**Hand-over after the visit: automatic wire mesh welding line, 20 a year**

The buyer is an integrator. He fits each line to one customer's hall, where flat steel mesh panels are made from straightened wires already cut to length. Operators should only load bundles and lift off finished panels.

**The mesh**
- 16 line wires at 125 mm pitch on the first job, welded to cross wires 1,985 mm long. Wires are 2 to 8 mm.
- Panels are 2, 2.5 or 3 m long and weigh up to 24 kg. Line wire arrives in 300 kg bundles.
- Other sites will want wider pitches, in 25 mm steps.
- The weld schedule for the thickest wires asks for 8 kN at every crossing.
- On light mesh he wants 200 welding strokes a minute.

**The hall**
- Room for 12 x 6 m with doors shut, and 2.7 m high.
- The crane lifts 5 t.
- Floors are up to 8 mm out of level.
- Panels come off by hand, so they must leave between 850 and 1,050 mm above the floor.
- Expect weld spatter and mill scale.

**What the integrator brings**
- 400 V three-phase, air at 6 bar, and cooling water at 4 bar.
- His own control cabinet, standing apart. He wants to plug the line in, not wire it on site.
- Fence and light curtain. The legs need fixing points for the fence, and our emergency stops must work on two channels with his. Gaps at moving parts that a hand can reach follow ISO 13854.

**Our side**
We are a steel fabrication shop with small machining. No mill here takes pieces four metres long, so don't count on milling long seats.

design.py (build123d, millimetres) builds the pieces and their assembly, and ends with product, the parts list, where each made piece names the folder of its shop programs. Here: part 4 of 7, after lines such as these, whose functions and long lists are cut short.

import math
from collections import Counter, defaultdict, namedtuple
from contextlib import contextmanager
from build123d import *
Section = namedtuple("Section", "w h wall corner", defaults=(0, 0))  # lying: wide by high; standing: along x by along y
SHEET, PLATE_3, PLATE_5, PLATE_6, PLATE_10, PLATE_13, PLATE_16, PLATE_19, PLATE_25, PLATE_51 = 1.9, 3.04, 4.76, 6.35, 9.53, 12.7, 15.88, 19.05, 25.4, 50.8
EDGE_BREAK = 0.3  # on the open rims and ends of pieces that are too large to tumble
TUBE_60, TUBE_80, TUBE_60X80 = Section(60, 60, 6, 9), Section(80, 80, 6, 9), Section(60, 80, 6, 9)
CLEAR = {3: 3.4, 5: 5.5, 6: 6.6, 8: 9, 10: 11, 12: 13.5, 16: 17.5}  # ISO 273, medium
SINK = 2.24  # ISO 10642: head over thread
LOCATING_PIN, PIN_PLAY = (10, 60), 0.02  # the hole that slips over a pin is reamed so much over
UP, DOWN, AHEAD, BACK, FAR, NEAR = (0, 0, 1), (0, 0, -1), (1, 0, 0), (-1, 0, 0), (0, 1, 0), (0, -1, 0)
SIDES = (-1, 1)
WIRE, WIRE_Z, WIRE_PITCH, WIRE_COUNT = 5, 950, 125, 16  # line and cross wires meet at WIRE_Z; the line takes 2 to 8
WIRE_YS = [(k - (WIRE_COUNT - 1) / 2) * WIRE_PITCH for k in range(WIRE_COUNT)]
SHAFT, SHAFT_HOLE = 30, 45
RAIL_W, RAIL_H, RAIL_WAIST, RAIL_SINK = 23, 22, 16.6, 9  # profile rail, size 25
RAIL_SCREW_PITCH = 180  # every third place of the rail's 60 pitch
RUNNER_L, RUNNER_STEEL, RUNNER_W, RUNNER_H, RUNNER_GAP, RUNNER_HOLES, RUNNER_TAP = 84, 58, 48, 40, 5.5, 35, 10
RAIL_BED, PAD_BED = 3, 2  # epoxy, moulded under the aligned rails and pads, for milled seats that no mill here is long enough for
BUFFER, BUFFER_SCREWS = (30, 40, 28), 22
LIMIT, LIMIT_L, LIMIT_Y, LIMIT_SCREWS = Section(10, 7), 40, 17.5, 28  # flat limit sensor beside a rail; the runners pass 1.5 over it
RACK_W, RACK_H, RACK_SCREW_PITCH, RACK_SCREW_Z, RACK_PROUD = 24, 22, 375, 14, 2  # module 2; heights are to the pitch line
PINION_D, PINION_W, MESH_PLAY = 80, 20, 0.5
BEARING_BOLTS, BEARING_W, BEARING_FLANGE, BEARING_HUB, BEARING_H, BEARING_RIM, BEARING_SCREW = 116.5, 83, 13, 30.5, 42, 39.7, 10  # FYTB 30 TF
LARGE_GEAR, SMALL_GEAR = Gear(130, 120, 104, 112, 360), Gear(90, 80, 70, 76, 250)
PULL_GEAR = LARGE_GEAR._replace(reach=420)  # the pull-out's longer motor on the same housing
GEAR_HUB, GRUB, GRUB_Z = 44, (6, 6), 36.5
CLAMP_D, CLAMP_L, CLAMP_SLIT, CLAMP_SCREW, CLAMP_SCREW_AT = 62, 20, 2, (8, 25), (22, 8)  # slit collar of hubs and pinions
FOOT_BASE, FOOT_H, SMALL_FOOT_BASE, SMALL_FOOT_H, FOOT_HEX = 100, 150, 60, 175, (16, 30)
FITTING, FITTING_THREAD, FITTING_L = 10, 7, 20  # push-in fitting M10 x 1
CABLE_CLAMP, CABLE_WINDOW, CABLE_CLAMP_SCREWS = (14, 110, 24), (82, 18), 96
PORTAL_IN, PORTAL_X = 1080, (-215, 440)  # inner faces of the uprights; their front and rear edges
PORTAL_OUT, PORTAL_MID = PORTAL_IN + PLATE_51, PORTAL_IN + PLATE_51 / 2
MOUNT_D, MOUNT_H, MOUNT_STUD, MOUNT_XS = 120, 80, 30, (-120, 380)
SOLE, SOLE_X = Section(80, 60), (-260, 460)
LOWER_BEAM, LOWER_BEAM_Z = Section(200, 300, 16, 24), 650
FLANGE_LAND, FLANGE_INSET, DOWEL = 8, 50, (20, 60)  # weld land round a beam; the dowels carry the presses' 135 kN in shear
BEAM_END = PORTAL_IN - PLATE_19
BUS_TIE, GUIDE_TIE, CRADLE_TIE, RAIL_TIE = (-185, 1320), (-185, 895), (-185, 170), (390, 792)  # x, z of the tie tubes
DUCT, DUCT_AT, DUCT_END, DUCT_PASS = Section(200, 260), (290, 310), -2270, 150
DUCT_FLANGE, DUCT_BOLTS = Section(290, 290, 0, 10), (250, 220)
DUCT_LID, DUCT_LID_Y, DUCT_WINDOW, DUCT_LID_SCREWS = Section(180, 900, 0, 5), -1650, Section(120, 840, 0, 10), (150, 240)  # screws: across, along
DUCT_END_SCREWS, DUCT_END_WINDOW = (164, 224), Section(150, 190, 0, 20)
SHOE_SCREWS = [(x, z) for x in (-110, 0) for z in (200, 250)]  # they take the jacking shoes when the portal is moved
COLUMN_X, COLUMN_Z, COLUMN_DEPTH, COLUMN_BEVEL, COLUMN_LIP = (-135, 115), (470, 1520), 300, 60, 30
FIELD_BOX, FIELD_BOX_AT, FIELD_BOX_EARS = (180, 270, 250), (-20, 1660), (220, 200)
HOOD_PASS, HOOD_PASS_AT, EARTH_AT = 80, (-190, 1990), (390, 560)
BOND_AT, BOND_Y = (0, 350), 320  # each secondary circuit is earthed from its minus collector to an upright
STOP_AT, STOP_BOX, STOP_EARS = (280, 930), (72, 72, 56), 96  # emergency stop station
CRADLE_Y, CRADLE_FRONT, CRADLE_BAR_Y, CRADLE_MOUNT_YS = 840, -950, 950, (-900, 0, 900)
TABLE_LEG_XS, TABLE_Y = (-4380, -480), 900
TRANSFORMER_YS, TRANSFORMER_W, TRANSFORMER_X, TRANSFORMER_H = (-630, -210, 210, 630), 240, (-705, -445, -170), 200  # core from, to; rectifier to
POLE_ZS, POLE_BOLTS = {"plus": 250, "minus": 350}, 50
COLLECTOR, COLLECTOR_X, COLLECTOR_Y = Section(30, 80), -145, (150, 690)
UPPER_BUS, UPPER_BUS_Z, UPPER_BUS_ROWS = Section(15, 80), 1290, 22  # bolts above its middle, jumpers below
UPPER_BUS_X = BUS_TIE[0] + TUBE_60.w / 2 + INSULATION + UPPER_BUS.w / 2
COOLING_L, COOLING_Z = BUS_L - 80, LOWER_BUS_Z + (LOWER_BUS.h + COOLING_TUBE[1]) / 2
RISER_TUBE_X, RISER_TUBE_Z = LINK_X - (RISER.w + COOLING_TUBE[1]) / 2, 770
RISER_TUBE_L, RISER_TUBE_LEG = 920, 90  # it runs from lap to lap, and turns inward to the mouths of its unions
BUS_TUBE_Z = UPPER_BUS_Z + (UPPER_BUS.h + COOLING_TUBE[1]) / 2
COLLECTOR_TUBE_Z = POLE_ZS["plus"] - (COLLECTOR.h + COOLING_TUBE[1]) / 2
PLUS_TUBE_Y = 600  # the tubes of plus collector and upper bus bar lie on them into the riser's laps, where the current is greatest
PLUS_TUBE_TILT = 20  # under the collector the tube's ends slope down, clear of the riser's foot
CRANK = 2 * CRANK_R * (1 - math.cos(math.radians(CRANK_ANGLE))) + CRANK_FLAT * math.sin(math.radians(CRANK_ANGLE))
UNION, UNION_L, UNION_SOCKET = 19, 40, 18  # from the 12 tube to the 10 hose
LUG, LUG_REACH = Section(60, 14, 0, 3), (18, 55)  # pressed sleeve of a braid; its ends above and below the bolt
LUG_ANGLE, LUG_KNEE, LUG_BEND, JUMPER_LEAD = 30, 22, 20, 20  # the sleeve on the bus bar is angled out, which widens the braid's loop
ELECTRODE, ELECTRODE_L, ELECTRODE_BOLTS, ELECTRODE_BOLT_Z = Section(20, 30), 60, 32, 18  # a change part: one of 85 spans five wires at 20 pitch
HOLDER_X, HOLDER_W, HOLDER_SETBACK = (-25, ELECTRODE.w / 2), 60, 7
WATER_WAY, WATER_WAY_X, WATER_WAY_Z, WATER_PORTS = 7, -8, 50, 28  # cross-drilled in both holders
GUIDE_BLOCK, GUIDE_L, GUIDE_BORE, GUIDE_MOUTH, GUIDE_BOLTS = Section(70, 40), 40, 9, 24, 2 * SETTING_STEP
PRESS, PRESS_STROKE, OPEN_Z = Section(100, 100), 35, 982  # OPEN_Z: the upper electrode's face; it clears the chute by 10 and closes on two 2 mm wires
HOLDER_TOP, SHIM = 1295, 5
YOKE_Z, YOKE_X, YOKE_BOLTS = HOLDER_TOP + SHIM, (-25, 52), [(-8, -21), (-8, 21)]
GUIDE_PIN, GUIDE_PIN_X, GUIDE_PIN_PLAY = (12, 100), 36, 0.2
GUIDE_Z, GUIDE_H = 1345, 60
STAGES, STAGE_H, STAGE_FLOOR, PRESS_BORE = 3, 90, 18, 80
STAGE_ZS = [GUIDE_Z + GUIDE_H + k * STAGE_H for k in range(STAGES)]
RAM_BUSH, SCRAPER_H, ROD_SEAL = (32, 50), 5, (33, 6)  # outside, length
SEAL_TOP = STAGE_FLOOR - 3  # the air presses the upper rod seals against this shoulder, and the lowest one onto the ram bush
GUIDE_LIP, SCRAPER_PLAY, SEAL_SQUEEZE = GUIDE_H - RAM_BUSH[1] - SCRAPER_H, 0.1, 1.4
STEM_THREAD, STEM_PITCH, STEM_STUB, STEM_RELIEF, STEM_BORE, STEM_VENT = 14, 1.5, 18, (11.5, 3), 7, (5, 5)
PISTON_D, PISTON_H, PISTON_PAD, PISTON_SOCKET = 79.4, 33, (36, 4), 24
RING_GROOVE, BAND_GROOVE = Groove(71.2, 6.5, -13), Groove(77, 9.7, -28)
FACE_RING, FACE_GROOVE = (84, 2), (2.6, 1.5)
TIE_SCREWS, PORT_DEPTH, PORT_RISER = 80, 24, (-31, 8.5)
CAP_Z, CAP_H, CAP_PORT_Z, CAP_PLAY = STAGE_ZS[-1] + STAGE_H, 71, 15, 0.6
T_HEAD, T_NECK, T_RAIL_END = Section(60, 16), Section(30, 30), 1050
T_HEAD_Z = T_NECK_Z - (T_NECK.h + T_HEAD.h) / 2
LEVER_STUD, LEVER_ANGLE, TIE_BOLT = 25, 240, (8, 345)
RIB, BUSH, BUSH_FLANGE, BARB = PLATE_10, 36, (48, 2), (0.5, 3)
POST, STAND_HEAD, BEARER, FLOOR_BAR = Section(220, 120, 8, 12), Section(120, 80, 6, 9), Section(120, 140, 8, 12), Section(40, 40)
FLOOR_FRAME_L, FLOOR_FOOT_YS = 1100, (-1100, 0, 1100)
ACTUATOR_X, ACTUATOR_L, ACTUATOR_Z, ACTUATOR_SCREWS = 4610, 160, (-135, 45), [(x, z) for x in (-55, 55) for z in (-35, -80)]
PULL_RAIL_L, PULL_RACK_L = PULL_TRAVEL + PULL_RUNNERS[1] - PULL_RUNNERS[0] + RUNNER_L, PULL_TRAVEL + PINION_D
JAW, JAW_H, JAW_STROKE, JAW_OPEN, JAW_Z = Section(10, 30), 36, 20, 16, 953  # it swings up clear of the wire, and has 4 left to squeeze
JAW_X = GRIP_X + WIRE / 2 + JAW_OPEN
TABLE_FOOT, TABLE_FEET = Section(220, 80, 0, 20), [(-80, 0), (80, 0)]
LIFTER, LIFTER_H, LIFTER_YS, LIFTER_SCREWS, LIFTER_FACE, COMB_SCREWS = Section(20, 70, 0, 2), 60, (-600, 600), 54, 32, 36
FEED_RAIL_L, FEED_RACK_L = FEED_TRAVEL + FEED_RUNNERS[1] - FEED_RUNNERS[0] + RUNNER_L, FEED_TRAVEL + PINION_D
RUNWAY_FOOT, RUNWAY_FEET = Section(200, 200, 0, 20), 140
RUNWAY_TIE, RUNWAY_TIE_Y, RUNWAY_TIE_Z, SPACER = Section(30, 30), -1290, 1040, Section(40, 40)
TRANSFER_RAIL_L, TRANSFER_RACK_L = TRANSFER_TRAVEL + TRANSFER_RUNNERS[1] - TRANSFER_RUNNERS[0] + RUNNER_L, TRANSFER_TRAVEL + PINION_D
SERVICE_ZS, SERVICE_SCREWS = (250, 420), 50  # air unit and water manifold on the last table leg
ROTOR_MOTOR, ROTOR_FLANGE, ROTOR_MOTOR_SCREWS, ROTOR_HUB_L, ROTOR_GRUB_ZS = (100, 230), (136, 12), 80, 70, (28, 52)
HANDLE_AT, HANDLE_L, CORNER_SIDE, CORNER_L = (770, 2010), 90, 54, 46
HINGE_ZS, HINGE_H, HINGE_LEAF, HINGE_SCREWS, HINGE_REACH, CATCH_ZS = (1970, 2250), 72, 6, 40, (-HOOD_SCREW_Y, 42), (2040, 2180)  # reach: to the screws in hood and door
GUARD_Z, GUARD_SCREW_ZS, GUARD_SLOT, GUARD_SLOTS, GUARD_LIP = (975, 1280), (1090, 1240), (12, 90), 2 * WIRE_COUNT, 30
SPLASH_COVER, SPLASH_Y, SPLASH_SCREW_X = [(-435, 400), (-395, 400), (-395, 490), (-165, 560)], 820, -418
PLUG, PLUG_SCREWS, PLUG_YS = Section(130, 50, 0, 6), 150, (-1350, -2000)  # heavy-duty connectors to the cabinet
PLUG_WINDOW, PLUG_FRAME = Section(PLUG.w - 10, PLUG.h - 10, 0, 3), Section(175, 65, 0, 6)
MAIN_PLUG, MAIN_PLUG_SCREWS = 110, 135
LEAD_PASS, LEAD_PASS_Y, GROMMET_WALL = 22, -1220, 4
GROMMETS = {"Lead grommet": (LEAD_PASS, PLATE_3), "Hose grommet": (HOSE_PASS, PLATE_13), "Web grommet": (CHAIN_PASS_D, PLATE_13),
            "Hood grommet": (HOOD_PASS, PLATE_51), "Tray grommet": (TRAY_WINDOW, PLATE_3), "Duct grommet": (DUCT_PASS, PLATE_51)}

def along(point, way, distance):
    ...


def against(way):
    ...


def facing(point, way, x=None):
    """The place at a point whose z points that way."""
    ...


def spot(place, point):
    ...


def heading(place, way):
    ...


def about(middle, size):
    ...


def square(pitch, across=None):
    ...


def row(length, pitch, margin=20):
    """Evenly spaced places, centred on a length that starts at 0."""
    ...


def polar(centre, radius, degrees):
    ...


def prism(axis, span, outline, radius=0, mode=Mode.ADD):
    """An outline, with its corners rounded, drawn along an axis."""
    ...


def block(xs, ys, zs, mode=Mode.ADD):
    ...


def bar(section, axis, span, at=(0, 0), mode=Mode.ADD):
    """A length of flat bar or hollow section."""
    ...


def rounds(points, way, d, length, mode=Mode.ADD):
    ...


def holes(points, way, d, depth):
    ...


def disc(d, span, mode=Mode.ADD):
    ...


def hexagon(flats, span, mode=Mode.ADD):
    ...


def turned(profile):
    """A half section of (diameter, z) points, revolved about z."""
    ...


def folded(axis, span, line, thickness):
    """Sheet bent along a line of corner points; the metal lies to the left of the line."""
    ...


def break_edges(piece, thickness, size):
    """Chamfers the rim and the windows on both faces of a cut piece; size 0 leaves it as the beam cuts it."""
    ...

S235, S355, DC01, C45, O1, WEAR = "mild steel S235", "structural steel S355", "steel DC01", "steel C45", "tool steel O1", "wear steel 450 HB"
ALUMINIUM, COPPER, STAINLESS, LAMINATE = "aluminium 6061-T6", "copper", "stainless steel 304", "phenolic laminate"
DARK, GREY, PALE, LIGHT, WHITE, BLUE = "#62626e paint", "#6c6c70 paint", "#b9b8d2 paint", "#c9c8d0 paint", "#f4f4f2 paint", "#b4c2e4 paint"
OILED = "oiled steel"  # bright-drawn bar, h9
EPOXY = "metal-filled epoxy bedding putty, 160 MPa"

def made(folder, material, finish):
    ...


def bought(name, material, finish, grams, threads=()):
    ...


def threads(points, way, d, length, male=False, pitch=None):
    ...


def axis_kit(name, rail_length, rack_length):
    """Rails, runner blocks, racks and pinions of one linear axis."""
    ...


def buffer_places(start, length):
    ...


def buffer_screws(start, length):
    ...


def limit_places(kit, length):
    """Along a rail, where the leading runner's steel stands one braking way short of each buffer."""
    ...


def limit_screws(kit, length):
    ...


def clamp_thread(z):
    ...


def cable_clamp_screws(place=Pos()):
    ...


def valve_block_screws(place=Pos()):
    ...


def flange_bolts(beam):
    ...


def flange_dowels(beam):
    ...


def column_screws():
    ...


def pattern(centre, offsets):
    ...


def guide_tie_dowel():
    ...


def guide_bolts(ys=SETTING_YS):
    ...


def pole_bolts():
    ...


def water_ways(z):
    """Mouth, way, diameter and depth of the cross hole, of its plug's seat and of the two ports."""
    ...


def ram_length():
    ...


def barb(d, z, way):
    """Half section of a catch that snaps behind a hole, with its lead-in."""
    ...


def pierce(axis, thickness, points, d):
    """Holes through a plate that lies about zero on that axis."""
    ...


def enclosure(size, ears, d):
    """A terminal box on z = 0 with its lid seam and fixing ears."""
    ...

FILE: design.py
def hinge_leaf(reach, knuckles):
    """The pin stands on z, and the leaf's back lies at x = HINGE_LEAF."""
    block((0, HINGE_LEAF), (0, reach + math.copysign(12, reach)), about(0, HINGE_H))
    disc(2 * HINGE_LEAF + 1, about(0, HINGE_H), Mode.SUBTRACT)
    for span in knuckles:
        block((0, HINGE_LEAF), (0, reach), span)
        disc(2 * HINGE_LEAF - 1, span)
    for z in about(0, HINGE_SCREWS):
        holes([(0, reach, z)], AHEAD, CLEAR[6], HINGE_LEAF)
        with Locations(facing((0, reach, z), AHEAD)):
            Cone(SINK * 3, 0, SINK * 3, align=(Align.CENTER, Align.CENTER, Align.MIN), mode=Mode.SUBTRACT)

def make_door_hinge():
    with BuildPart() as hinge:
        hinge_leaf(HINGE_REACH[0], [about(s * HINGE_H / 3, HINGE_H / 3) for s in SIDES])
        disc(HINGE_LEAF, about(0, HINGE_H))
    return hinge.part


def make_door_hinge_leaf():
    with BuildPart() as leaf:
        hinge_leaf(HINGE_REACH[1], [about(0, HINGE_H / 3 - 0.2)])
        disc(HINGE_LEAF + 0.1, about(0, HINGE_H), Mode.SUBTRACT)
    return leaf.part


def make_door_handle():
    with BuildPart() as handle:
        rounds([(0, 0, z) for z in about(0, HANDLE_L)], BACK, 14, 32)
        bar(Section(10, 18, 0, 4), "Z", about(0, HANDLE_L + 20), (-33, 0))
        holes([(0, 0, z) for z in about(0, HANDLE_L)], BACK, 6, 14)
    return handle.part


# ---- Column covers, splash cover, duct

def column_plan(inset=0):
    front, rear, depth = COLUMN_X[0] + inset, COLUMN_X[1] - inset, COLUMN_DEPTH - inset
    half, bevel = (rear - front) / 2, COLUMN_BEVEL
    return [(half, 0), (half, bevel - depth), (half - bevel, -depth), (bevel - half, -depth), (-half, bevel - depth), (-half, 0)]


def make_column_cover(edge_break=EDGE_BREAK):
    plan, middle = column_plan(), (sum(COLUMN_X) / 2, sum(COLUMN_Z) / 2)
    with BuildPart() as cover:
        folded("Z", about(0, COLUMN_Z[1] - COLUMN_Z[0]), [(plan[0][0] + COLUMN_LIP, 0), *plan, (plan[-1][0] - COLUMN_LIP, 0)], SHEET)
        pierce("Y", 2 * SHEET, [(x - middle[0], z - middle[1]) for x, z in column_screws()], CLEAR[8])
        break_edges(cover, SHEET, edge_break)
    return cover.part


def make_column_lid(edge_break=EDGE_BREAK):
    with BuildPart() as lid:
        prism("Z", (0, SHEET), column_plan(-SHEET), 2)
        bar(Section(150, 150, 0, 15), "Z", (0, SHEET), (0, -110), Mode.SUBTRACT)  # cable way to the field box
        break_edges(lid, SHEET, edge_break)
    return lid.part


def guard_screws():
    return [(s * PORTAL_MID, z) for s in SIDES for z in GUARD_SCREW_ZS]


def make_finger_guard(edge_break=EDGE_BREAK):
    with BuildPart() as guard:
        folded("Y", (-PORTAL_OUT, PORTAL_OUT), [(0, GUARD_Z[0]), (0, GUARD_Z[1]), (-GUARD_LIP, GUARD_Z[1])], PLATE_3)
        for s in SIDES:
            block(about(0, 4 * PLATE_3), (s * PORTAL_IN, s * PORTAL_OUT), (GUARD_Z[0], RUNWAY_TIE_Z + SPACER.h / 2 + 5), Mode.SUBTRACT)
        with BuildSketch(Plane.YZ):
            with Locations((0, sum(GUARD_Z) / 2)):
                with GridLocations(WIRE_PITCH / 2, 1, GUARD_SLOTS, 1):
                    SlotOverall(*GUARD_SLOT[::-1], rotation=90)
        extrude(amount=-PLATE_3, mode=Mode.SUBTRACT)
        pierce("X", 2 * PLATE_3, guard_screws(), CLEAR[6])
        break_edges(guard, PLATE_3, edge_break)
    return guard.part


def make_splash_cover(edge_break=EDGE_BREAK):
    with BuildPart() as cover:
        folded("Y", (-SPLASH_Y, SPLASH_Y), SPLASH_COVER, SHEET)
        holes([(SPLASH_SCREW_X, y, SPLASH_COVER[0][1]) for y in TRANSFORMER_YS], UP, CLEAR[6], SHEET)
        break_edges(cover, SHEET, edge_break)
    return cover.part


def duct_span():
    return DUCT_END + PLATE_6 + PLATE_10, -PORTAL_OUT - PLATE_10


def duct_lid_screws(z):
    across, pitch = DUCT_LID_SCREWS
    return [(x, DUCT_LID_Y - DUCT_LID.h / 2 + y, z) for x in about(0, across) for y in row(DUCT_LID.h, pitch)]


def make_duct():
    (left, right), (low, high) = about(0, DUCT.w), about(0, DUCT.h)
    with BuildPart() as duct:
        folded("Y", duct_span(), [(right - PLATE_3, high), (left, high), (left, low), (right - PLATE_3, low)], PLATE_3)
        for y in PLUG_YS:
            bar(PLUG_WINDOW, "X", (left, 0), (y, 0), Mode.SUBTRACT)
            holes([(left, v, 0) for v in about(y, PLUG_SCREWS)], AHEAD, CLEAR[6], PLATE_3)
        holes([(left, LEAD_PASS_Y, 0)], AHEAD, LEAD_PASS, PLATE_3)
        bar(DUCT_WINDOW, "Z", (0, high), (0, DUCT_LID_Y), Mode.SUBTRACT)
        holes(duct_lid_screws(high), DOWN, CLEAR[6], PLATE_3)
    return duct.part


def make_plug_frame():
    with BuildPart() as frame:
        bar(PLUG_FRAME, "Z", (0, PLATE_6))
        bar(PLUG_WINDOW, "Z", (0, PLATE_6), mode=Mode.SUBTRACT)
        holes([(x, 0, 0) for x in about(0, PLUG_SCREWS)], UP, 6, PLATE_6)
    return frame.part


def make_duct_side(edge_break=EDGE_BREAK):
    with BuildPart() as side:
        block((DUCT.w / 2 - PLATE_3, DUCT.w / 2), duct_span(), about(0, DUCT.h))
        break_edges(side, PLATE_3, edge_break)
    return side.part


def make_duct_lid(edge_break=EDGE_BREAK):
    with BuildPart() as lid:
        bar(DUCT_LID, "Z", (0, SHEET), (0, DUCT_LID_Y))
        holes(duct_lid_screws(0), UP, CLEAR[6], SHEET)
        break_edges(lid, SHEET, edge_break)
    return lid.part


def make_duct_lid_frame():
    with BuildPart() as frame:
        bar(DUCT_LID, "Z", (-PLATE_6, 0), (0, DUCT_LID_Y))
        bar(DUCT_WINDOW, "Z", (-PLATE_6, 0), (0, DUCT_LID_Y), Mode.SUBTRACT)
        holes(duct_lid_screws(0), DOWN, 6, PLATE_6)
    return frame.part


def make_duct_end_frame():
    with BuildPart() as frame:
        bar(Section(DUCT.w, DUCT.h, 0, 6), "Y", about(0, PLATE_10))
        bar(DUCT_END_WINDOW, "Y", about(0, PLATE_10), mode=Mode.SUBTRACT)
        pierce("Y", PLATE_10, square(*DUCT_END_SCREWS), 8)
    return frame.part


def make_duct_flange():
    with BuildPart() as flange:
        bar(DUCT_FLANGE, "Y", about(0, PLATE_10))
        pierce("Y", PLATE_10, [(0, 0)], DUCT_PASS + 10)
        pierce("Y", PLATE_10, square(*DUCT_BOLTS), CLEAR[8])
    return flange.part


def make_duct_end():
    with BuildPart() as end:
        bar(Section(DUCT.w, DUCT.h, 0, 6), "Y", about(0, PLATE_6))
        pierce("Y", PLATE_6, [(0, 0)], MAIN_PLUG + 1)
        pierce("Y", PLATE_6, [(0, z) for z in about(0, MAIN_PLUG_SCREWS)], 6)
        pierce("Y", PLATE_6, square(*DUCT_END_SCREWS), CLEAR[8])
    return end.part


# ---- Bought services

def make_duct_plug():
    with BuildPart() as plug:
        bar(Section(PLUG_SCREWS + 20, PLUG.h + 6, 0, 6), "Z", (0, 4))
        bar(PLUG, "Z", (0, 30))
        bar(Section(PLUG.w - 12, PLUG.h - 12, 0, 3), "Z", (-15, 0))
        bar(Section(PLUG.w - 12, PLUG.h - 12, 0, 3), "Z", (18, 30), mode=Mode.SUBTRACT)
        holes([(x, 0, 0) for x in about(0, PLUG_SCREWS)], UP, CLEAR[6], 4)
    return plug.part


def make_welding_plug():
    with BuildPart() as plug:
        disc(MAIN_PLUG_SCREWS + 20, (0, 4))
        disc(MAIN_PLUG, (-40, 25))
        disc(MAIN_PLUG - 12, (10, 25), Mode.SUBTRACT)
        holes([(x, 0, 0) for x in about(0, MAIN_PLUG_SCREWS)], UP, CLEAR[6], 4)
    return plug.part


def make_grommet(seat, wall):
    (bore, rim), behind = about(seat, 4 * GROMMET_WALL), wall + 0.3
    with BuildPart() as grommet:
        turned([(bore, -2), (rim, -2), (rim, 0), (seat, 0), *barb(seat, behind, 1), (bore, behind + BARB[1])])
    return grommet.part


def make_earth_stud():
    with BuildPart() as stud:
        disc(8, (-15, 25))
        hexagon(13, (0, 14))
    return stud.part


def make_field_box():
    with BuildPart() as box:
        enclosure(FIELD_BOX, square(*FIELD_BOX_EARS), 8)
        rounds([(25 - FIELD_BOX[0] / 2, 0, FIELD_BOX[2])], UP, 30, 10)  # lock
    return box.part


def make_stop_station():
    with BuildPart() as station:
        enclosure(STOP_BOX, [(x, 0) for x in about(0, STOP_EARS)], 8)
        disc(22.1, (STOP_BOX[2] - 20, STOP_BOX[2]), Mode.SUBTRACT)
    return station.part


def make_stop_button():
    z = STOP_BOX[2]
    with BuildPart() as button:
        turned([(0, z - 20), (22, z - 20), (22, z + 16), (40, z + 16), (40, z + 26), (28, z + 32), (0, z + 32)])
    return button.part


def service_bracket(reach):
    block((-15, reach), (-4, 0), about(0, SERVICE_SCREWS + 24))
    holes([(0, 0, z) for z in about(0, SERVICE_SCREWS)], NEAR, CLEAR[6], 4)


def make_air_service_unit():
    with BuildPart() as unit:
        service_bracket(190)
        block((40, 190), (-74, -4), (-10, 50))
        rounds([(x, -39, -10) for x in (75, 150)], DOWN, 58, 75)  # filter bowl, dump valve's silencer
        rounds([(75, -39, 50)], UP, 42, 35)  # regulator knob
        rounds([(75, -74, 20)], NEAR, 45, 20)  # gauge
    return unit.part


def water_port(k, side):
    """Mouth of the flow (-1) or return (1) branch k on the manifold."""
    return 53 + 25 * k + 6 * side, 25, 40 * side


def make_water_manifold():
    with BuildPart() as manifold:
        service_bracket(190)
        for s in SIDES:
            bar(Section(45, 45, 0, 5), "X", (40, 190), (-26, 40 * s))
            rounds([water_port(k, s) for k in range(6)], NEAR, 12, 30)
            block((60, 150), (-70, -48), about(40 * s, 18))  # ball valve's handle
    return manifold.part


# ---- Parts list

PIECES = {
    "Levelling foot": bought("steel levelling foot M20 x 120, base 100, 1500 kg, with floor anchor", "steel", "blackened steel", 1200, threads([(0, 0, FOOT_H)], DOWN, 20, FOOT_H - FOOT_HEX[1], male=True)),
    "Small levelling foot": bought("steel levelling foot M16 x 145, base 60, 800 kg", "steel", "blackened steel", 560, threads([(0, 0, SMALL_FOOT_H)], DOWN, 16, SMALL_FOOT_H - FOOT_HEX[1], male=True)),
    "Sheet nut": {"bought": "ISO4032 M6"},
    "Foot nut": {"bought": "ISO4032 M20"},
    "Small foot nut": {"bought": "ISO4032 M16"},
    "End buffer": bought("end stop for profile rail 25, steel with polyurethane face", "steel", "blackened steel", 210),
    "Limit sensor": bought("inductive sensor, flat, range 3 mm, opening output, 24 V 0.2 W", "zinc die casting", "nickel", 12),
    "Pad bed": bought(f"{EPOXY}, for one runner block", "epoxy resin", "grey plastic", 9),
    "Bearing housing": bought("sealed two-bolt flange ball bearing, bore 30, with grub screw", "cast iron", DARK, 790),
    "Bearing inner ring": bought("sealed two-bolt flange ball bearing, bore 30, with grub screw", "bearing steel 100Cr6", "bright steel", 140, threads([(0, -BEARING_RIM / 2, GRUB_Z), (0, SHAFT / 2, GRUB_Z)], FAR, GRUB[0], (BEARING_RIM - SHAFT) / 2)),
    "Axis servo": bought("servo gear motor 400 V 2.6 kW, 10:1 bevel planetary, hollow shaft 30 with clamping collar, 18 N m spring brake, absolute encoder", "aluminium", "#44444a paint", 18000),
    "Axis servo hub": bought("servo gear motor 400 V 2.6 kW, 10:1 bevel planetary, hollow shaft 30 with clamping collar, 18 N m spring brake, absolute encoder", "steel", "bright steel", 1100, clamp_thread(LARGE_GEAR.depth + 1)),
    "Pullout servo": bought("servo gear motor 400 V 4.8 kW, 10:1 bevel planetary, inertia 12 kg cm2 at most, hollow shaft 30 with clamping collar, 18 N m spring brake, absolute encoder", "aluminium", "#44444a paint", 22000),
    "Pullout servo hub": bought("servo gear motor 400 V 4.8 kW, 10:1 bevel planetary, inertia 12 kg cm2 at most, hollow shaft 30 with clamping collar, 18 N m spring brake, absolute encoder", "steel", "bright steel", 1100, clamp_thread(PULL_GEAR.depth + 1)),
    "Index servo": bought("servo gear motor 400 V 0.6 kW, 30:1, hollow shaft 30 with clamping collar, brake, absolute encoder", "aluminium", PALE, 6200),
    "Index servo hub": bought("servo gear motor 400 V 0.6 kW, 30:1, hollow shaft 30 with clamping collar, brake, absolute encoder", "steel", "bright steel", 850, clamp_thread(SMALL_GEAR.depth + 1)),
    "Valve block": bought("valve block, two 5/2 solenoid valves 24 V 1 W, four sensor inputs, fieldbus", "aluminium", "aluminium", 330),
    "Cable clamp": bought("rubber-lined strain relief clamp, 82 wide", "aluminium", "black anodised aluminium", 45),
    "Breather": bought("sintered breather M10 x 1", "brass", "brass", 8, threads([(0, 0, 0)], DOWN, FITTING, FITTING_THREAD, male=True, pitch=1)),
    "Screw plug": bought("taper plug M10 x 1, coated with sealant", "brass", "brass", 4, threads([(0, 0, 0)], DOWN, FITTING, FITTING_THREAD, male=True, pitch=1)),
    "Hose fitting": bought("push-in fitting M10 x 1 with sealing ring, for 8 mm hose", "brass", "nickel", 16, threads([(0, 0, 0)], DOWN, FITTING, FITTING_THREAD, male=True, pitch=1)),
    "Upright": made("upright", S235, PALE),
    "Sole bar": made("sole_bar", S235, DARK),
    "Machine mount": bought("levelling machine mount 120 x 80, stud M20, 2500 kg", "steel", "blackened steel", 3200, threads([(0, 0, MOUNT_H)], UP, 20, MOUNT_STUD, male=True)),
    "Lower beam": made("lower_beam", S355, BLUE),
    "Upper beam": made("upper_beam", S355, BLUE),
    "Lower beam flange": made("lower_beam_flange", S355, BLUE),
    "Upper beam flange": made("upper_beam_flange", S355, BLUE),
    "Tie end": made("tie_end", S235, DARK),
    "Bus tie": made("bus_tie", S235, BLUE),
    "Guide tie": made("guide_tie", S235, LIGHT),
    "Cradle tie": made("cradle_tie", S235, DARK),
    "Rail tie": made("rail_tie", S235, DARK),
    "Cradle bearer": made("cradle_bearer", S235, DARK),
    "Cradle side": made("cradle_side", S235, DARK),
    "Cradle bar": made("cradle_bar", S235, DARK),
    "Transformer": bought("welding transformer with rectifier, 1000 Hz, 500 V to 9 V, 180 kVA, water-cooled, with thermal switch and current coil", "copper", WHITE, 105000,
                          threads(pole_bolts(), BACK, 10, 20) + threads([(SPLASH_SCREW_X, 0, TRANSFORMER_H)], DOWN, 6, 14)),
    "Minus collector": made("minus_collector", COPPER, "copper"),
    "Plus collector": made("plus_collector", COPPER, "copper"),
    "Minus link": made("minus_link", COPPER, "copper"),
    "Plus riser": made("plus_riser", COPPER, "copper"),
    "Lower bus": made("lower_bus", COPPER, "copper"),
    "Cooling tube": made("cooling_tube", COPPER, "copper"),
    "Riser tube": made("riser_tube", COPPER, "copper"),
    "Plus tube": made("plus_tube", COPPER, "copper"),
    "Tube union": bought("reducing compression union, 12 copper tube to 10 hose, 16 bar", "brass", "brass", 65),
    "Near upper bus": made("near_upper_bus", COPPER, "copper"),
    "Far upper bus": made("far_upper_bus", COPPER, "copper"),
    "Lower bus insulator": made("lower_bus_insulator", LAMINATE, "#b9a55a plastic"),  # phenolic laminate
    "Upper bus insulator": made("upper_bus_insulator", LAMINATE, "#b9a55a plastic"),
    "Holder insulator": made("holder_insulator", LAMINATE, "#b9a55a plastic"),
    "Jumper lug": bought("pressed end sleeve of a flat copper braid, 600 mm2, 60 wide, M10", "copper", "copper", 480),
    "Angled jumper lug": bought(f"pressed end sleeve of a flat copper braid, 600 mm2, 60 wide, M10, angled {LUG_ANGLE} degrees", "copper", "copper", 480),
    "Electrode": made("electrode", COPPER, "copper"),
    "Upper holder": made("upper_holder", COPPER, "copper"),
    "Lower holder": made("lower_holder", COPPER, "copper"),
    "Wire guide": made("wire_guide", O1, DARK),
    "Stop finger": made("stop_finger", STAINLESS, "stainless steel"),
    "Finger insulator": made("finger_insulator", LAMINATE, "#b9a55a plastic"),
    "Magnet": {"bought": "MAGNET 10x5"},
    "Press rail": made("press_rail", C45, OILED),
    "Press rail neck": made("press_rail_neck", S235, OILED),
    "Press cap": made("press_cap", ALUMINIUM, "black anodised aluminium"),
    "Press stage": made("press_stage", ALUMINIUM, "aluminium"),
    "Ram guide": made("ram_guide", ALUMINIUM, "aluminium"),
    "Stem piston": {**made("stem_piston", ALUMINIUM, "aluminium"), "threads": threads([(0, 0, 0)], DOWN, STEM_THREAD, STEM_STUB + 2, pitch=STEM_PITCH) + threads([(0, 0, -STAGE_H)], DOWN, STEM_THREAD, STEM_STUB, True, STEM_PITCH)},
    "Ram piston": {**made("ram_piston", ALUMINIUM, "aluminium"), "threads": threads([(0, 0, 0)], DOWN, STEM_THREAD, PISTON_PAD[1] + PISTON_H, pitch=STEM_PITCH)},
    "Ram": {**made("ram", C45, "chrome"), "threads": threads([(0, 0, -STEM_STUB), (0, 0, ram_length())], UP, STEM_THREAD, STEM_STUB, True, STEM_PITCH)},
    "Ram yoke": {**made("ram_yoke", S355, "zinc steel"), "threads": threads([(0, 0, 0)], UP, STEM_THREAD, PLATE_19, pitch=STEM_PITCH)},
    "Tie bolt": bought("socket head tie bolt M8 x 345, 10.9", "steel", "blackened steel", 142, threads([(0, 0, -TIE_BOLT[1])], UP, TIE_BOLT[0], 40, male=True)),
    "Ram bush": bought("sintered bronze bush 25 x 32 x 50", "sintered bronze", "bronze", 105),
    "Ram scraper": bought("brass spatter scraper 25 x 32 x 5", "brass", "brass", 12),
    "Rod seal": bought("metal-cased polyurethane rod seal 25 x 33 x 6", "polyurethane rubber", "blue rubber", 5),
    "Piston seal": {"bought": "ORING 71x5", "material": "rubber NBR"},
    "Guide band": {**bought("piston guide tape 9.5 x 1.5, cut for an 80 bore", "PTFE", "brown plastic", 8), "flexible": True},
    "Stage seal": {"bought": "ORING 84x2", "material": "rubber NBR"},
    "Clamping lever": bought("clamping lever M10 x 25, lever 80 mm, zinc", "zinc die casting", "black powder coat", 160, threads([(0, 0, 0)], DOWN, 10, LEVER_STUD, male=True)),
    "Valve terminal": bought("valve terminal, eight 5/2 solenoid valves 24 V 2 W, 1500 l/min, fieldbus", "aluminium", "aluminium", 7500),
    "Air reservoir": bought("air reservoir 20 l, 11 bar, on a base plate", "steel", "blue paint", 16000),
    "Wheel hub": made("wheel_hub", S235, BLUE),
    "Shaft bush": bought("polymer clip bush with flange 30 x 36 x 15", "acetal (POM)", "white plastic", 7),
    "Pocket disc": made("pocket_disc", WEAR, LIGHT),
    "Feeder cheek": made("feeder_cheek", S235, DARK),
    "Cross feeder tube": made("cross_feeder_tube", S235, DARK),
    "Chute rib": made("chute_rib", S355, DARK),
    "Chute ledge": made("chute_ledge", S355, DARK),
    "Tip bar": made("tip_bar", S235, DARK),
    "Tip holder": made("tip_holder", S235, "blackened steel"),
    "Chute tip": made("chute_tip", WEAR, "blackened steel"),
    "Chute side plate": made("chute_side_plate", S355, DARK),
    "Chute spacer": made("chute_spacer", S235, DARK),
    "Servo guard": made("servo_guard", DC01, PALE),
    "Near post": made("near_post", S235, LIGHT),
    "Far post": made("far_post", S235, LIGHT),
    "Post cap": made("post_cap", S235, DARK),
    "Post cover": made("post_cover", DC01, WHITE),
    "First post cover": made("first_post_cover", DC01, WHITE),
    "Round cover": made("round_cover", S235, WHITE),
    "Gland plate": made("gland_plate", S235, DARK),
    "Post head plate": made("post_head_plate", S235, DARK),
    "Hand hole cover": made("hand_hole_cover", S235, DARK),
    "Stand head": made("stand_head", S235, LIGHT),
    "Stand tie": made("stand_tie", S235, LIGHT),
    "Stand panel": made("stand_panel", S235, LIGHT),
    "First stand panel": made("first_stand_panel", S235, LIGHT),
    "Short bearer": made("short_bearer", S235, DARK),
    "End bearer": made("end_bearer", S235, DARK),
    "Floor cross bar": {**made("floor_cross_bar", S235, DARK), "threads": threads([(0, y, FLOOR_BAR.h / 2) for y in FLOOR_FOOT_YS], DOWN, 16, FLOOR_BAR.h)},
    "Floor side bar": made("floor_side_bar", S235, DARK),
    "Cable trough": made("cable_trough", S235, DARK),
    "Exit rail": made("exit_rail", S235, DARK),
    "Track rail": made("track_rail", S235, DARK),
    "Side beam": made("side_beam", S235, DARK),
    "End rail": made("end_rail", S235, DARK),
    "Edge bearing": made("edge_bearing", "phosphor bronze", "bronze"),
    "Edge shaft": made("edge_shaft", S355, DARK),
    "Edge ledge": made("edge_ledge", S235, DARK),
    "Rotary actuator": bought("pneumatic quarter-turn actuator, twin 63 pistons, 100 N m at 6 bar, hollow clamping shaft 20, with 24 V valve and end sensors", "aluminium", DARK, 5200),
    "Rotary actuator hub": bought("pneumatic quarter-turn actuator, twin 63 pistons, 100 N m at 6 bar, hollow clamping shaft 20, with 24 V valve and end sensors", "steel", "bright steel", 1300, clamp_thread(ACTUATOR_L / 2 + 1)),
    **axis_kit("Pullout", PULL_RAIL_L, PULL_RACK_L),
    "Pullout floor": made("pullout_floor", S235, LIGHT),
    "Clamp post": made("clamp_post", S235, LIGHT),
    "Pullout web": made("pullout_web", S235, LIGHT),
    "Pullout pad": made("pullout_pad", S235, LIGHT),
    "Pullout shaft": made("pullout_shaft", C45, OILED),
    "Cross wire shaft": made("cross_wire_shaft", C45, OILED),
    "Hook shaft": made("hook_shaft", C45, OILED),
    "Gripper arm": made("gripper_arm", S355, "blackened steel"),
    "Swing lever": made("swing_lever", S355, "blackened steel"),
    "Swing anchor": made("swing_anchor", S235, LIGHT),
    "Gripper hook": made("gripper_hook", O1, "blackened steel"),
    "Gripper jaw": made("gripper_jaw", O1, "blackened steel"),
    "Jaw cylinder": bought("block air cylinder 32 x 20, non-rotating rod, with position sensor", "aluminium", "aluminium", 400),
    "Jaw cylinder rod": bought("block air cylinder 32 x 20, non-rotating rod, with position sensor", "stainless steel", "stainless steel", 60, threads([(JAW_X + JAW.w, 0, 0)], AHEAD, 6, 14)),
    "Swing cylinder": bought("compact air cylinder 80 x 16 with swivel eyes", "aluminium", "aluminium", 1400),
    "Swing cylinder rod": bought("compact air cylinder 80 x 16 with swivel eyes", "stainless steel", "stainless steel", 450),
    "Shoulder screw": bought("shoulder screw 12, thread M10", "steel", "blackened steel", 36, threads([(0, 0, 0)], DOWN, 10, 16, male=True)),
    "Table foot plate": {**made("table_foot_plate", S235, DARK), "threads": threads([(x, y, PLATE_25) for x, y in TABLE_FEET], DOWN, 20, PLATE_25)},
    "Short table leg": made("short_table_leg", S235, DARK),
    "Long table leg": made("long_table_leg", S235, DARK),
    "Table stringer": made("table_stringer", S235, DARK),
    "Cable shelf": made("cable_shelf", S235, DARK),
    "Table post": made("table_post", S235, DARK),
    "Table cross beam": made("table_cross_beam", S235, DARK),
    "Table end beam": made("table_end_beam", S235, DARK),
    "Wire comb": made("wire_comb", WEAR, DARK),
    "Comb lifter": bought("pneumatic slide table cylinder, bore 20, stroke 20, with end sensors", "aluminium", "black anodised aluminium", 200),
    "Comb lifter table": bought("pneumatic slide table cylinder, bore 20, stroke 20, with end sensors", "steel", "blackened steel", 240,
                                threads([(LIFTER_FACE, 0, z) for z in about(0, COMB_SCREWS)], BACK, 6, LIFTER_FACE - LIFTER.w)),
    "Entry guide": made("wire_guide", O1, "#7a1216 paint"),
    "Entry ramp": made("entry_ramp", S355, DARK),
    "Cable arm": made("cable_arm", S355, DARK),
    "Feeder guide": made("feeder_guide", S235, DARK),
    **axis_kit("Feeder", FEED_RAIL_L, FEED_RACK_L),
    "Feeder web": made("feeder_web", S235, LIGHT),
    "Feeder pad": made("feeder_pad", S235, LIGHT),
    "Feeder beam": made("feeder_beam", S235, LIGHT),
    "Feeder shaft": made("feeder_shaft", C45, OILED),
    "Wire gripper": bought("pneumatic gripper cylinder, bore 16, stroke 8, hardened fingers, spring return, push-in tee", "aluminium", "aluminium", 290),
    "Wire gripper finger": bought("pneumatic gripper cylinder, bore 16, stroke 8, hardened fingers, spring return, push-in tee", "hardened steel", "blackened steel", 50),
    "Runway foot plate": {**made("runway_foot_plate", S235, DARK), "threads": threads([(x, y, PLATE_25) for x, y in square(RUNWAY_FEET)], DOWN, 20, PLATE_25)},
    "Runway leg": made("runway_leg", S235, DARK),
    "Left runway": made("left_runway", S235, DARK),
    "Right runway": made("right_runway", S235, LIGHT),
    "Runway tie": made("runway_tie", S235, DARK),
    "Runway spacer": made("runway_spacer", S235, LIGHT),
    "Tray gusset": made("tray_gusset", S235, DARK),
    "Near chain tray": made("near_chain_tray", DC01, GREY),
    "Far chain tray": made("far_chain_tray", DC01, GREY),
    "Chain channel": made("chain_channel", "aluminium 6063-T6", GREY),
    **axis_kit("Transfer", TRANSFER_RAIL_L, TRANSFER_RACK_L),
    "Left magazine web": made("left_magazine_web", S235, LIGHT),
    "Right magazine web": made("right_magazine_web", S235, LIGHT),
    "Bundle beam": made("bundle_beam", S235, GREY),
    "Slide beam": made("slide_beam", S235, GREY),
    "Ledge beam": made("ledge_beam", S235, GREY),
    "Ledge beam end": made("ledge_beam_end", S235, GREY),
    "Saddle": made("saddle", S235, DARK),
    "Bundle arm": made("bundle_arm", S355, "#3c3c40 paint"),
    "Wire slide": made("wire_slide", S355, LIGHT),
    "Upper ledge": made("upper_ledge", S355, LIGHT),
    "Funnel rod": made("funnel_rod", S355, GREY),
    "Magnet wheel": made("magnet_wheel", S235, BLUE),
    "Pot magnet": bought("deep pot magnet 10 x 20, NdFeB, shielded, 24 N", "steel", "zinc steel", 12),
    "Comb wheel": made("comb_wheel", WEAR, LIGHT),
    "Rotor shaft": made("rotor_shaft", C45, OILED),
    "Comb shaft": made("comb_shaft", C45, OILED),
    "Pocket shaft": made("pocket_shaft", C45, OILED),
    "Transfer shaft": made("transfer_shaft", C45, OILED),
    "Left end plate": made("left_end_plate", S235, BLUE),
    "Right end plate": made("right_end_plate", S235, BLUE),
    "Drive bracket": made("drive_bracket", S235, GREY),
    "Drive cover": made("drive_cover", DC01, "#8a899c paint"),
    "Transfer pad": made("transfer_pad", S235, LIGHT),
    "Chain bracket": made("chain_bracket", S235, GREY),
    "Rotor motor": bought("planetary gear motor 400 V 0.12 kW, 140:1, hollow shaft 30 with grub screws, brake", "aluminium", "#e81010 paint", 5800),
    "Rotor motor hub": bought("planetary gear motor 400 V 0.12 kW, 140:1, hollow shaft 30 with grub screws, brake", "steel", "bright steel", 440,
                              threads([(0, -SHAFT / 2, z) for z in ROTOR_GRUB_ZS], NEAR, GRUB[0], (GEAR_HUB - SHAFT) / 2)),
    "Drop sensor": bought("inductive strip sensor 190 long, 24 V 0.4 W", "PBT-GF30", "#b4c2e4 plastic", 420),
    "Bundle sensor": bought("inductive sensor, block form, 24 V 0.3 W", "PBT-GF30", "black plastic", 220),
    "Magazine box": bought("junction box IP65 with terminals and fieldbus inputs, 24 V 3 W", "aluminium", "#8a899c paint", 1500),
    "Hood roof": made("hood_roof", DC01, "#a8a7b6 paint"),
    "Near hood end": made("near_hood_end", DC01, PALE),
    "Far hood end": made("far_hood_end", DC01, PALE),
    "Finger guard": made("finger_guard", S355, LIGHT),
    "Hood door": made("hood_door", DC01, PALE),
    "Door stiffener": made("door_stiffener", S235, PALE),
    "Hood back": made("hood_back", DC01, PALE),
    "Door hinge": bought("steel butt hinge 72, pin 6, countersunk for M6", "steel", PALE, 110),
    "Door hinge leaf": bought("steel butt hinge 72, pin 6, countersunk for M6", "steel", PALE, 170),
    "Door handle": bought("bow handle 90, M6", "aluminium", "dark grey paint", 60, threads([(0, 0, z) for z in about(0, HANDLE_L)], BACK, 6, 14)),
    "Column cover": made("column_cover", DC01, PALE),
    "Column lid": made("column_lid", DC01, PALE),
    "Splash cover": made("splash_cover", DC01, LIGHT),
    "Duct": made("duct", DC01, GREY),
    "Plug frame": made("plug_frame", S235, GREY),
    "Duct side": made("duct_side", DC01, GREY),
    "Duct flange": made("duct_flange", S235, GREY),
    "Duct end": made("duct_end", S235, GREY),
    "Duct end frame": made("duct_end_frame", S235, GREY),
    "Duct lid": made("duct_lid", DC01, GREY),
    "Duct lid frame": made("duct_lid_frame", S235, GREY),
    "Duct plug": bought("heavy-duty modular connector, bulkhead housing, 400 V 40 A, with earth", "aluminium", "dark grey paint", 450),
    "Welding plug": bought("round power connector, 9 poles, 600 V 200 A, with earth and pilot contacts", "aluminium", GREY, 1900),
    **{name: bought(f"snap-in cable grommet for a {seat} hole in a {wall:.0f} wall", "PA6", "black plastic", round(0.013 * seat * (wall + 7))) for name, (seat, wall) in GROMMETS.items()},
    "Earth stud": bought("earth stud M8 with nuts and ring terminal", "brass", "brass", 28, threads([(0, 0, 0)], DOWN, 8, 15, male=True)),
    "Field box": bought("steel enclosure IP65 with fieldbus and safety inputs, 24 V 8 W", "steel", WHITE, 6500),
    "Stop station": bought("emergency stop station, two opening contacts, 24 V 2 A", "PC", "yellow plastic", 180),
    "Stop button": bought("emergency stop station, two opening contacts, 24 V 2 A", "PC", "red plastic", 25),
    "Air service unit": bought("air service unit G1: filter, regulator, pressure switch, dump valve 24 V 3 W", "aluminium", WHITE, 2400),
    "Water manifold": bought("cooling water manifold G1, six branches, with ball valves and flow switch 24 V", "brass", "#e07a18 paint", 4200),
}


# ---- Assembly: each call places copies and is, at the same time, a step of the order

PLACES, BODIES = defaultdict(list), defaultdict(list, frame=[])
ORDER, JOINS, JOINTS, STOPS, COUPLES, LOOPS, DRIVES = [], [], [], [], [], [], []
BENCHES = [ORDER]
STANDARDS = {"Screw": "ISO4762 M", "Button screw": "ISO7380 M", "Sunk screw": "ISO10642 M", "Set screw": "ISO4026 M", "Dowel": "ISO2338 "}
SPECIALS = {"Insulated bolt": "glass-epoxy sleeve and collar", "Contact screw": "captive conical washer DIN 6796"}  # contact screws are drawn to 18 kN, 56 MPa on the copper
TURN = Rot(0, 0, 180)


def placed(piece, shape):
    return [shape.moved(place) for place in PLACES[piece]]


def copies(piece, places, body="frame"):
    names = [f"{piece}-{len(PLACES[piece]) + k + 1}" for k in range(len(places))]
    PLACES[piece] += places
    BODIES[body] += names
    return names


def last(piece, count=1):
    return [f"{piece}-{len(PLACES[piece]) - k}" for k in range(count)][::-1]


def step(names, way, travel, then=()):
    """The way in, read from the place outward; then lists further moves."""
    way_in = {"path": [along((0, 0, 0), way, travel), *then]} if then else {"from": way, "travel": travel}
    BENCHES[-1].append({"put": names, **(way_in if BENCHES[-1] else {})})
    return names


def put(piece, places, way=UP, travel=100, body="frame", then=()):
    return step(copies(piece, places, body), way, travel, then)


def put_in_place(piece, places, how, body="frame"):
    names = copies(piece, places, body)
    BENCHES[-1].append({"put": names, "in_place": how})
    return names


@contextmanager
def group(name, way=UP, travel=100, then=()):
    """What is put within is built aside, and then goes in as one."""
    BENCHES.append([])
    yield
    steps = BENCHES.pop()
    BENCHES[-1].append({"group": name, "steps": steps})
    step(["@" + name], way, travel, then)


def screws(d, length, points, way, body="frame", kind="Screw", place=Pos(), then=()):
    """Fasteners whose heads bear at the points and look that way. Screws are of class 10.9 and are set with thread locker."""
    piece = f"{kind} {'' if kind == 'Dowel' else 'M'}{d}x{length}"
    if kind in STANDARDS:
        PIECES[piece] = {"bought": f"{STANDARDS[kind]}{d}x{length}"}
    else:
        PIECES[piece] = bought(f"socket screw M{d} x {length} with {SPECIALS[kind]}", "steel", "zinc steel", round(0.0062 * d * d * (length + 2.3 * d)), threads([(0, 0, 0)], DOWN, d, length, male=True))
    return put(piece, [place * facing(point, way) for point in points], heading(place, way), length + 5, body, then)


def join(how, these, those):
    """Joins copies pair by pair, or one copy to each of the others."""
    count = max(len(these), len(those))
    JOINS.extend([these[k * len(these) // count], those[k * len(those) // count], how] for k in range(count))


def weld(these, those):
    join("weld", these, those)  # MAG fillet welds
    return these


def joint(name, kind, on, at, axis, span=None, **words):
    """The body that a joint moves has the joint's name."""
    JOINTS.append({"name": name, "type": kind, "on": on, "moves": name, "at": at, "axis": axis, **({"range": span} if span else {}), **words})


def stop(name, at, these, those):
    STOPS.append({"joint": name, "at": at, "between": [these, those]})


def drive(name, by, rated, peak, speed, brake=False):
    DRIVES.append({"joint": name, "by": by, "rated": rated, "peak": peak, "speed": speed, "brake": brake})


def fit_feet(points, top, small=False):
    """Levelling feet under a tapped plate or bar, locked by nuts on its top."""
    feet = put("Small levelling foot" if small else "Levelling foot", [facing((x, y, 0), UP, (NEAR, FAR)[k % 2]) for k, (x, y) in enumerate(points)], DOWN)
    put("Small foot nut" if small else "Foot nut", [Pos(x, y, top) for x, y in points], UP, 50)
    return feet


def tighten(collar, shaft, place, z, turns, then=()):
    """Draws a slit collar shut on its shaft."""
    screws(*CLAMP_SCREW, [(*CLAMP_SCREW_AT, z + CLAMP_L / 2)], FAR, turns, place=place, then=then)
    join("clamp", [collar], shaft)


def screw_up(point, way):
    """A place on a level shaft whose y, the side of its screw, looks up."""
    return facing(point, way, tuple(Vector(UP).cross(Vector(way))))


def lock_bearing(place, turns):
    screws(*GRUB, [(0, SHAFT / 2 + GRUB[1], GRUB_Z)], FAR, turns, "Set screw", place)


def fit_pinions(kit, places, shaft, turns):
    pinions = [put(f"{kit} pinion", [place], heading(place, UP), body=turns)[0] for place in places]
    for pinion, place in zip(pinions, places):
        tighten(pinion, shaft, place, PINION_W / 2, turns)
    return pinions


def fit_bearing(place, on, turns):
    unit = copies("Bearing housing", [place], on) + copies("Bearing inner ring", [place], turns)
    step(unit, heading(place, UP), 100)
    screws(BEARING_SCREW, 25, [(s * BEARING_BOLTS / 2, 0, BEARING_FLANGE) for s in SIDES], UP, on, place=place)
    return place


def fit_servo(gear, place, on, turns):
    piece = {LARGE_GEAR: "Axis servo", PULL_GEAR: "Pullout servo", SMALL_GEAR: "Index servo"}[gear]
    unit = copies(piece, [place], on) + copies(piece + " hub", [place], turns)
    step(unit, heading(place, UP), gear.depth + 30)
    screws(8, gear.depth + 10, [(x, y, gear.depth) for x, y in square(gear.holes)], UP, on, place=place)
    return unit


def fit_valve_block(place, body):
    put("Valve block", [place], heading(place, UP), 200, body)
    screws(6, 12, valve_block_screws(Pos(0, 0, 4)), UP, body, "Button screw", place)


def fit_cable_clamp(place, body):
    put("Cable clamp", [place], UP, 40, body)
    screws(6, 35, cable_clamp_screws(Pos(0, 0, CABLE_CLAMP[2])), UP, body, place=place)


def fit_grommet(piece, point, way, wall, body="frame"):
    """Pushed that way into the hole whose mouth is at the point."""
    join("snap", put(piece, [facing(point, way)], against(way), 70, body), wall)


def fit_stop_station(place):
    step(copies("Stop station", [place]) + copies("Stop button", [place]), heading(place, UP), 100)
    screws(8, 16, [(x, 0, 4) for x in about(0, STOP_EARS)], UP, place=place)


def fit_water_ports(place, z, body="frame"):
    mouths = [place * facing(mouth, against(way)) for mouth, way, *_ in water_ways(z)]
    put("Hose fitting", mouths[2:], BACK, body=body)
    put("Screw plug", mouths[1:2], FAR, body=body)


def fit_limit_sensors(kit, place, length):
    """One near each end of the rail whose seat starts at place."""
    put("Limit sensor", [place * Pos(x, LIMIT_Y, 0) for x in limit_places(kit, length)], heading(place, UP), 30)
    screws(3, 12, [(x, LIMIT_Y, LIMIT.h) for x in limit_screws(kit, length)], UP, kind="Sunk screw", place=place)


def fit_rail(kit, place, length, runners_at, body):
    """A profile rail whose seat starts at place, and its runner blocks."""
    seat = place * Pos(0, 0, RAIL_BED)
    put(f"{kit} rail bed", [seat], heading(place, UP), 60)  # laid as putty under a straight-edge that is set by laser to its fellow rail, within 0.03
    put(f"{kit} rail", [seat], heading(place, UP), 60)
    screws(6, 25, [(x, 0, RAIL_H - RAIL_SINK) for x in row(length, RAIL_SCREW_PITCH)], UP, place=seat)
    runners = put(f"{kit} runner", [seat * Pos(x, 0, 0) for x in runners_at], heading(place, BACK), runners_at[-1] + RUNNER_L, body)
    put("Pad bed", [seat * Pos(x, 0, RUNNER_H) for x in runners_at], heading(place, UP), 20, body)  # it sets under the carriage, and takes up the pads' weld pull
    buffers = put("End buffer", [place * Pos(x, 0, 0) for x in buffer_places(0, length)], heading(place, UP))
    screws(6, 35, [(x, y, BUFFER[2]) for x, y in buffer_screws(0, length)], UP, place=place)
    return runners, buffers


def fit_rack(kit, place, length, side):
    """A rack on the flank of a guide tube; side is the way, across the rack, that its screws come from."""
    toothed = put(f"{kit} rack", [place], heading(place, (0, side, 0)), 40)
    screws(6, 30, [(x, side * RACK_W / 2, -RACK_SCREW_Z) for x in row(length, RACK_SCREW_PITCH)], (0, side, 0), place=place)
    return toothed


def fit_pads(piece, places, web, body):
    return weld(put(piece, places, heading(places[0], UP), 50, body), web)


def screw_pads(piece, body):
    places = PLACES[piece]
    screws(6, 30, [spot(place, (x, y, PLATE_19)) for place in places for x, y in square(RUNNER_HOLES)], heading(places[0], UP), body)


def linear_axis(name, at, axis, span, guide, servo, gearing, shaft_at, shaft_axis, speed, rated=2000):
    """A carriage on profile rails, driven through a cross shaft: 80 N m on 80 pinions gives 2 kN, the pull-out's 140 N m gives 3.5 kN, and the brake 4.5 kN."""
    joint(name, "slide", "frame", at, axis, span)
    joint(name + " shaft", "hinge", name, shaft_at, shaft_axis)
    for end, runner, buffer in zip(span, *guide):
        stop(name, end, runner, buffer)
    COUPLES.append({"follows": name + " shaft", "drive": name, "ratio": 360 / (math.pi * PINION_D), "between": gearing, "unit": True})
    drive(name, servo, rated, 5000, speed, brake=True)

def fit_press(number, y):
    """One welding press, built on the bench from the ram upward and slid onto the T-rail."""
    head, ram = f"setting {number}", f"press {number}"
    side = math.copysign(1, y)

    def at(*heights):
        return [Pos(0, y, z) for z in heights]

    with group(f"press unit {number}", (0, side, 0), T_RAIL_END + PRESS.h - abs(y)):
        put("Upper holder", at(OPEN_Z), body=ram)
        put("Electrode", at(OPEN_Z), AHEAD, body=ram)
        screws(8, 30, [(HOLDER_X[0], v, OPEN_Z + ELECTRODE_BOLT_Z) for v in about(y, ELECTRODE_BOLTS)], BACK, ram)
        fit_lugs("Jumper lug", [(HOLDER_X[0], y, UPPER_BUS_Z - UPPER_BUS_ROWS)], ram)
        fit_water_ports(Pos(0, y, OPEN_Z), WATER_WAY_Z, ram)
        put("Holder insulator", at(HOLDER_TOP), body=ram)
        yoke = put("Ram yoke", at(YOKE_Z), body=ram)
        screws(8, 40, [(u, y + v, YOKE_Z + PLATE_19) for u, v in YOKE_BOLTS], UP, ram, "Insulated bolt")
        join("press", screws(*GUIDE_PIN, [(GUIDE_PIN_X, y, YOKE_Z)], UP, ram, "Dowel"), yoke)
        rod = put("Ram", at(YOKE_Z + PLATE_19), body=ram)
        with group(f"ram guide {number}", UP, 200):
            guide = put("Ram guide", at(GUIDE_Z), body=head)
            put("Ram scraper", at(GUIDE_Z + GUIDE_LIP), body=head)
            join("press", put("Ram bush", at(STAGE_ZS[0] - RAM_BUSH[1]), body=head), guide)  # r7 in H7, drawn to its nominal size
        stages, pistons = [], []
        for k, z in enumerate(STAGE_ZS):
            with group(f"stage {number}.{k + 1}"):
                stages += put("Press stage", at(z), body=head)
                join("press", put("Rod seal", at(z + (SEAL_TOP if k else ROD_SEAL[1])), DOWN, body=head), stages[-1:])
                put("Stage seal", at(z + STAGE_H - FACE_GROOVE[1] / 2), body=head)
            with group(f"piston {number}.{k + 1}", UP, 120):
                pistons += put("Stem piston" if k else "Ram piston", at(z + STAGE_H), body=ram)
                put("Piston seal", at(z + STAGE_H + RING_GROOVE.z), body=ram)
                put_in_place("Guide band", at(z + STAGE_H + BAND_GROOVE.z), "wound", ram)
        join("glue", rod + pistons, yoke + rod + pistons[:-1])  # medium-strength anaerobic compound locks and seals the threads
        cap = put("Press cap", at(CAP_Z), body=head)
        put("Tie bolt", [facing((u, y + v, GUIDE_Z), DOWN) for u, v in square(TIE_SCREWS)], DOWN, TIE_BOLT[1] + 5, head)
        put("Hose fitting", [facing((-PRESS.w / 2, y, z), BACK) for z in press_ports()], BACK, body=head)
        put("Breather", [facing((-PRESS.w / 2, y, z + STAGE_FLOOR / 2), BACK) for z in STAGE_ZS[1:]], BACK, body=head)
        put("Clamping lever", [facing((-T_HEAD.w / 2 - LEVER_STUD, y, T_HEAD_Z), BACK, (0, *polar((0, 0), 1, LEVER_ANGLE)))], BACK, body=head)
    joint(ram, "slide", head, (0, y, GUIDE_Z + GUIDE_H / 2), DOWN, [0, PRESS_STROKE])
    stop(ram, 0, pistons[-1], cap[0])
    stop(ram, PRESS_STROKE, pistons[0], stages[0])
    drive(ram, [stages[0], pistons[0]], 8000, 8400, 400)
    return cap[0]


def press_ports():
    """Heights of the working and of the return port."""
    return CAP_Z + CAP_PORT_Z, STAGE_ZS[0] + STAGE_FLOOR / 2


def fit_lugs(piece, points, body="frame"):
    put(piece, [facing(point, BACK, DOWN) for point in points], BACK, body=body)
    screws(10, 30, [along(point, BACK, LUG.h) for point in points], BACK, body, "Contact screw")


def weld_ends(piece, beam, x, z, end=BEAM_END):
    return [weld(put(piece, [Pos(x, s * (end + PLATE_19 / 2), z)], (0, s, 0)), beam)[0] for s in SIDES]


def bolt_between_uprights(points):
    for s in SIDES:
        screws(16, 70, [(x, s * PORTAL_OUT, z) for x, z in points], (0, s, 0))


def dowel_beam(flange, beam, height):
    """The beam is aligned and bolted; then each dowel's hole is drilled and reamed through upright and flange in one pass."""
    bolt_between_uprights(pattern((0, height), flange_bolts(beam)))
    for k, s in enumerate(SIDES):
        dowels = screws(*DOWEL, [(x, s * (PORTAL_IN - 15), z) for x, z in pattern((0, height), flange_dowels(beam))], (0, s, 0), kind="Dowel")
        for piece in ("Upright", flange):
            join("press", dowels, [f"{piece}-{k + 1}"])


def pin_to_uprights(points, face):
    """Dowels that are driven in from outside until they are flush with that face."""
    for k, s in enumerate(SIDES):
        join("press", screws(*LOCATING_PIN, [(x, s * (face - LOCATING_PIN[1]), z) for x, z in points], (0, s, 0), kind="Dowel"), [f"Upright-{k + 1}"])


def fit_guides(piece, x):
    seat = Pos(x, 0, GUIDE_TIE[1] + TUBE_60.h / 2)
    put(piece, [seat * Pos(0, y, 0) for y in WIRE_YS], UP, 50)
    screws(6, 50, guide_bolts(WIRE_YS), UP, place=seat * Pos(0, 0, GUIDE_BLOCK.h))


def erect_portal_frame():
    for s, name in zip(SIDES, ("near upright", "far upright")):
        with group(name, FAR):
            sole = put("Sole bar", [Pos(0, s * PORTAL_MID, MOUNT_H + SOLE.h / 2)])
            upright = weld(put("Upright", [Pos(0, s * PORTAL_MID, 0)]), sole)
            for piece, (x, z) in (("Duct grommet", DUCT_AT), ("Hood grommet", HOOD_PASS_AT)):
                fit_grommet(piece, (x, s * PORTAL_IN, z), (0, s, 0), upright)
            put("Machine mount", [Pos(x, s * PORTAL_MID, 0) for x in MOUNT_XS], DOWN)
            screws(16, 30, [(x, s * PORTAL_OUT, z) for x, z in SHOE_SCREWS], (0, s, 0))
        if s < 0:
            with group("lower beam", FAR):
                weld_ends("Lower beam flange", put("Lower beam", [Pos(0, 0, LOWER_BEAM_Z)]), 0, LOWER_BEAM_Z)
    dowel_beam("Lower beam flange", LOWER_BEAM, LOWER_BEAM_Z)
    for piece, (x, z) in (("Bus tie", BUS_TIE), ("Guide tie", GUIDE_TIE), ("Rail tie", RAIL_TIE)):
        with group(piece.lower(), AHEAD if x > 0 else BACK):
            weld_ends("Tie end", put(piece, [Pos(x, 0, z)]), x, z)
    with group("cradle", BACK):
        front = put("Cradle bar", [Pos(CRADLE_FRONT, 0, MOUNT_H + SOLE.h / 2)])
        sides = weld(put("Cradle side", [Pos(CRADLE_FRONT + SOLE.w / 2, s * (CRADLE_Y - TUBE_60.w / 2), MOUNT_H + TUBE_60.h / 2) for s in SIDES]), front)
        for piece, x, end in (("Cradle tie", CRADLE_TIE[0], BEAM_END), ("Cradle bearer", TABLE_LEG_XS[1], TABLE_Y - TUBE_60.w / 2 - PLATE_19)):
            weld_ends("Tie end", weld(put(piece, [Pos(x, 0, CRADLE_TIE[1])]), sides), x, CRADLE_TIE[1], end)
        put("Machine mount", [Pos(CRADLE_FRONT, y, 0) for y in CRADLE_MOUNT_YS], DOWN)
    bolt_between_uprights([BUS_TIE, GUIDE_TIE, CRADLE_TIE, RAIL_TIE])
    pin_to_uprights([guide_tie_dowel()], PORTAL_OUT)


def fit_cooled(piece, place, tube_place, way=UP, travel=100, then=(), kind="Cooling tube"):
    with group(f"{piece.lower()} {len(PLACES[piece]) + 1}", way, travel, then):
        copper = put(piece, [place])
        tube = put(kind, [tube_place], heading(tube_place, UP), 2 * COOLING_L)
        join("solder", tube, copper)  # soft solder, which leaves the bar hard
    for end in (UP, DOWN):
        cranked = facing(along((CRANK, 0, 0), end, COOLING_L / 2), end)
        elbowed = facing(along((RISER_TUBE_LEG, 0, 0), end, RISER_TUBE_L / 2), AHEAD)
        mouth = tube_place * {"Cooling tube": cranked, "Riser tube": elbowed, "Plus tube": elbowed if end == UP else cranked}[kind]
        join("crimp", put("Tube union", [mouth], heading(mouth, UP), UNION_SOCKET + 5), tube)  # its olive bites into the tube


def collector_tube_place(side):
    x, z = polar((0, 0), 1, -PLUS_TUBE_TILT)
    return facing((RISER_TUBE_X, side * PLUS_TUBE_Y, COLLECTOR_TUBE_Z), (0, side, 0), (x, 0, z))


def bus_tube_place(side):
    return facing((UPPER_BUS_X, side * PLUS_TUBE_Y, BUS_TUBE_Z), (0, side, 0), UP)


def bond_studs(side):
    return [facing((COLLECTOR_X + COLLECTOR.w / 2, side * BOND_Y, POLE_ZS["minus"]), AHEAD), facing((BOND_AT[0], side * PORTAL_IN, BOND_AT[1]), (0, -side, 0))]
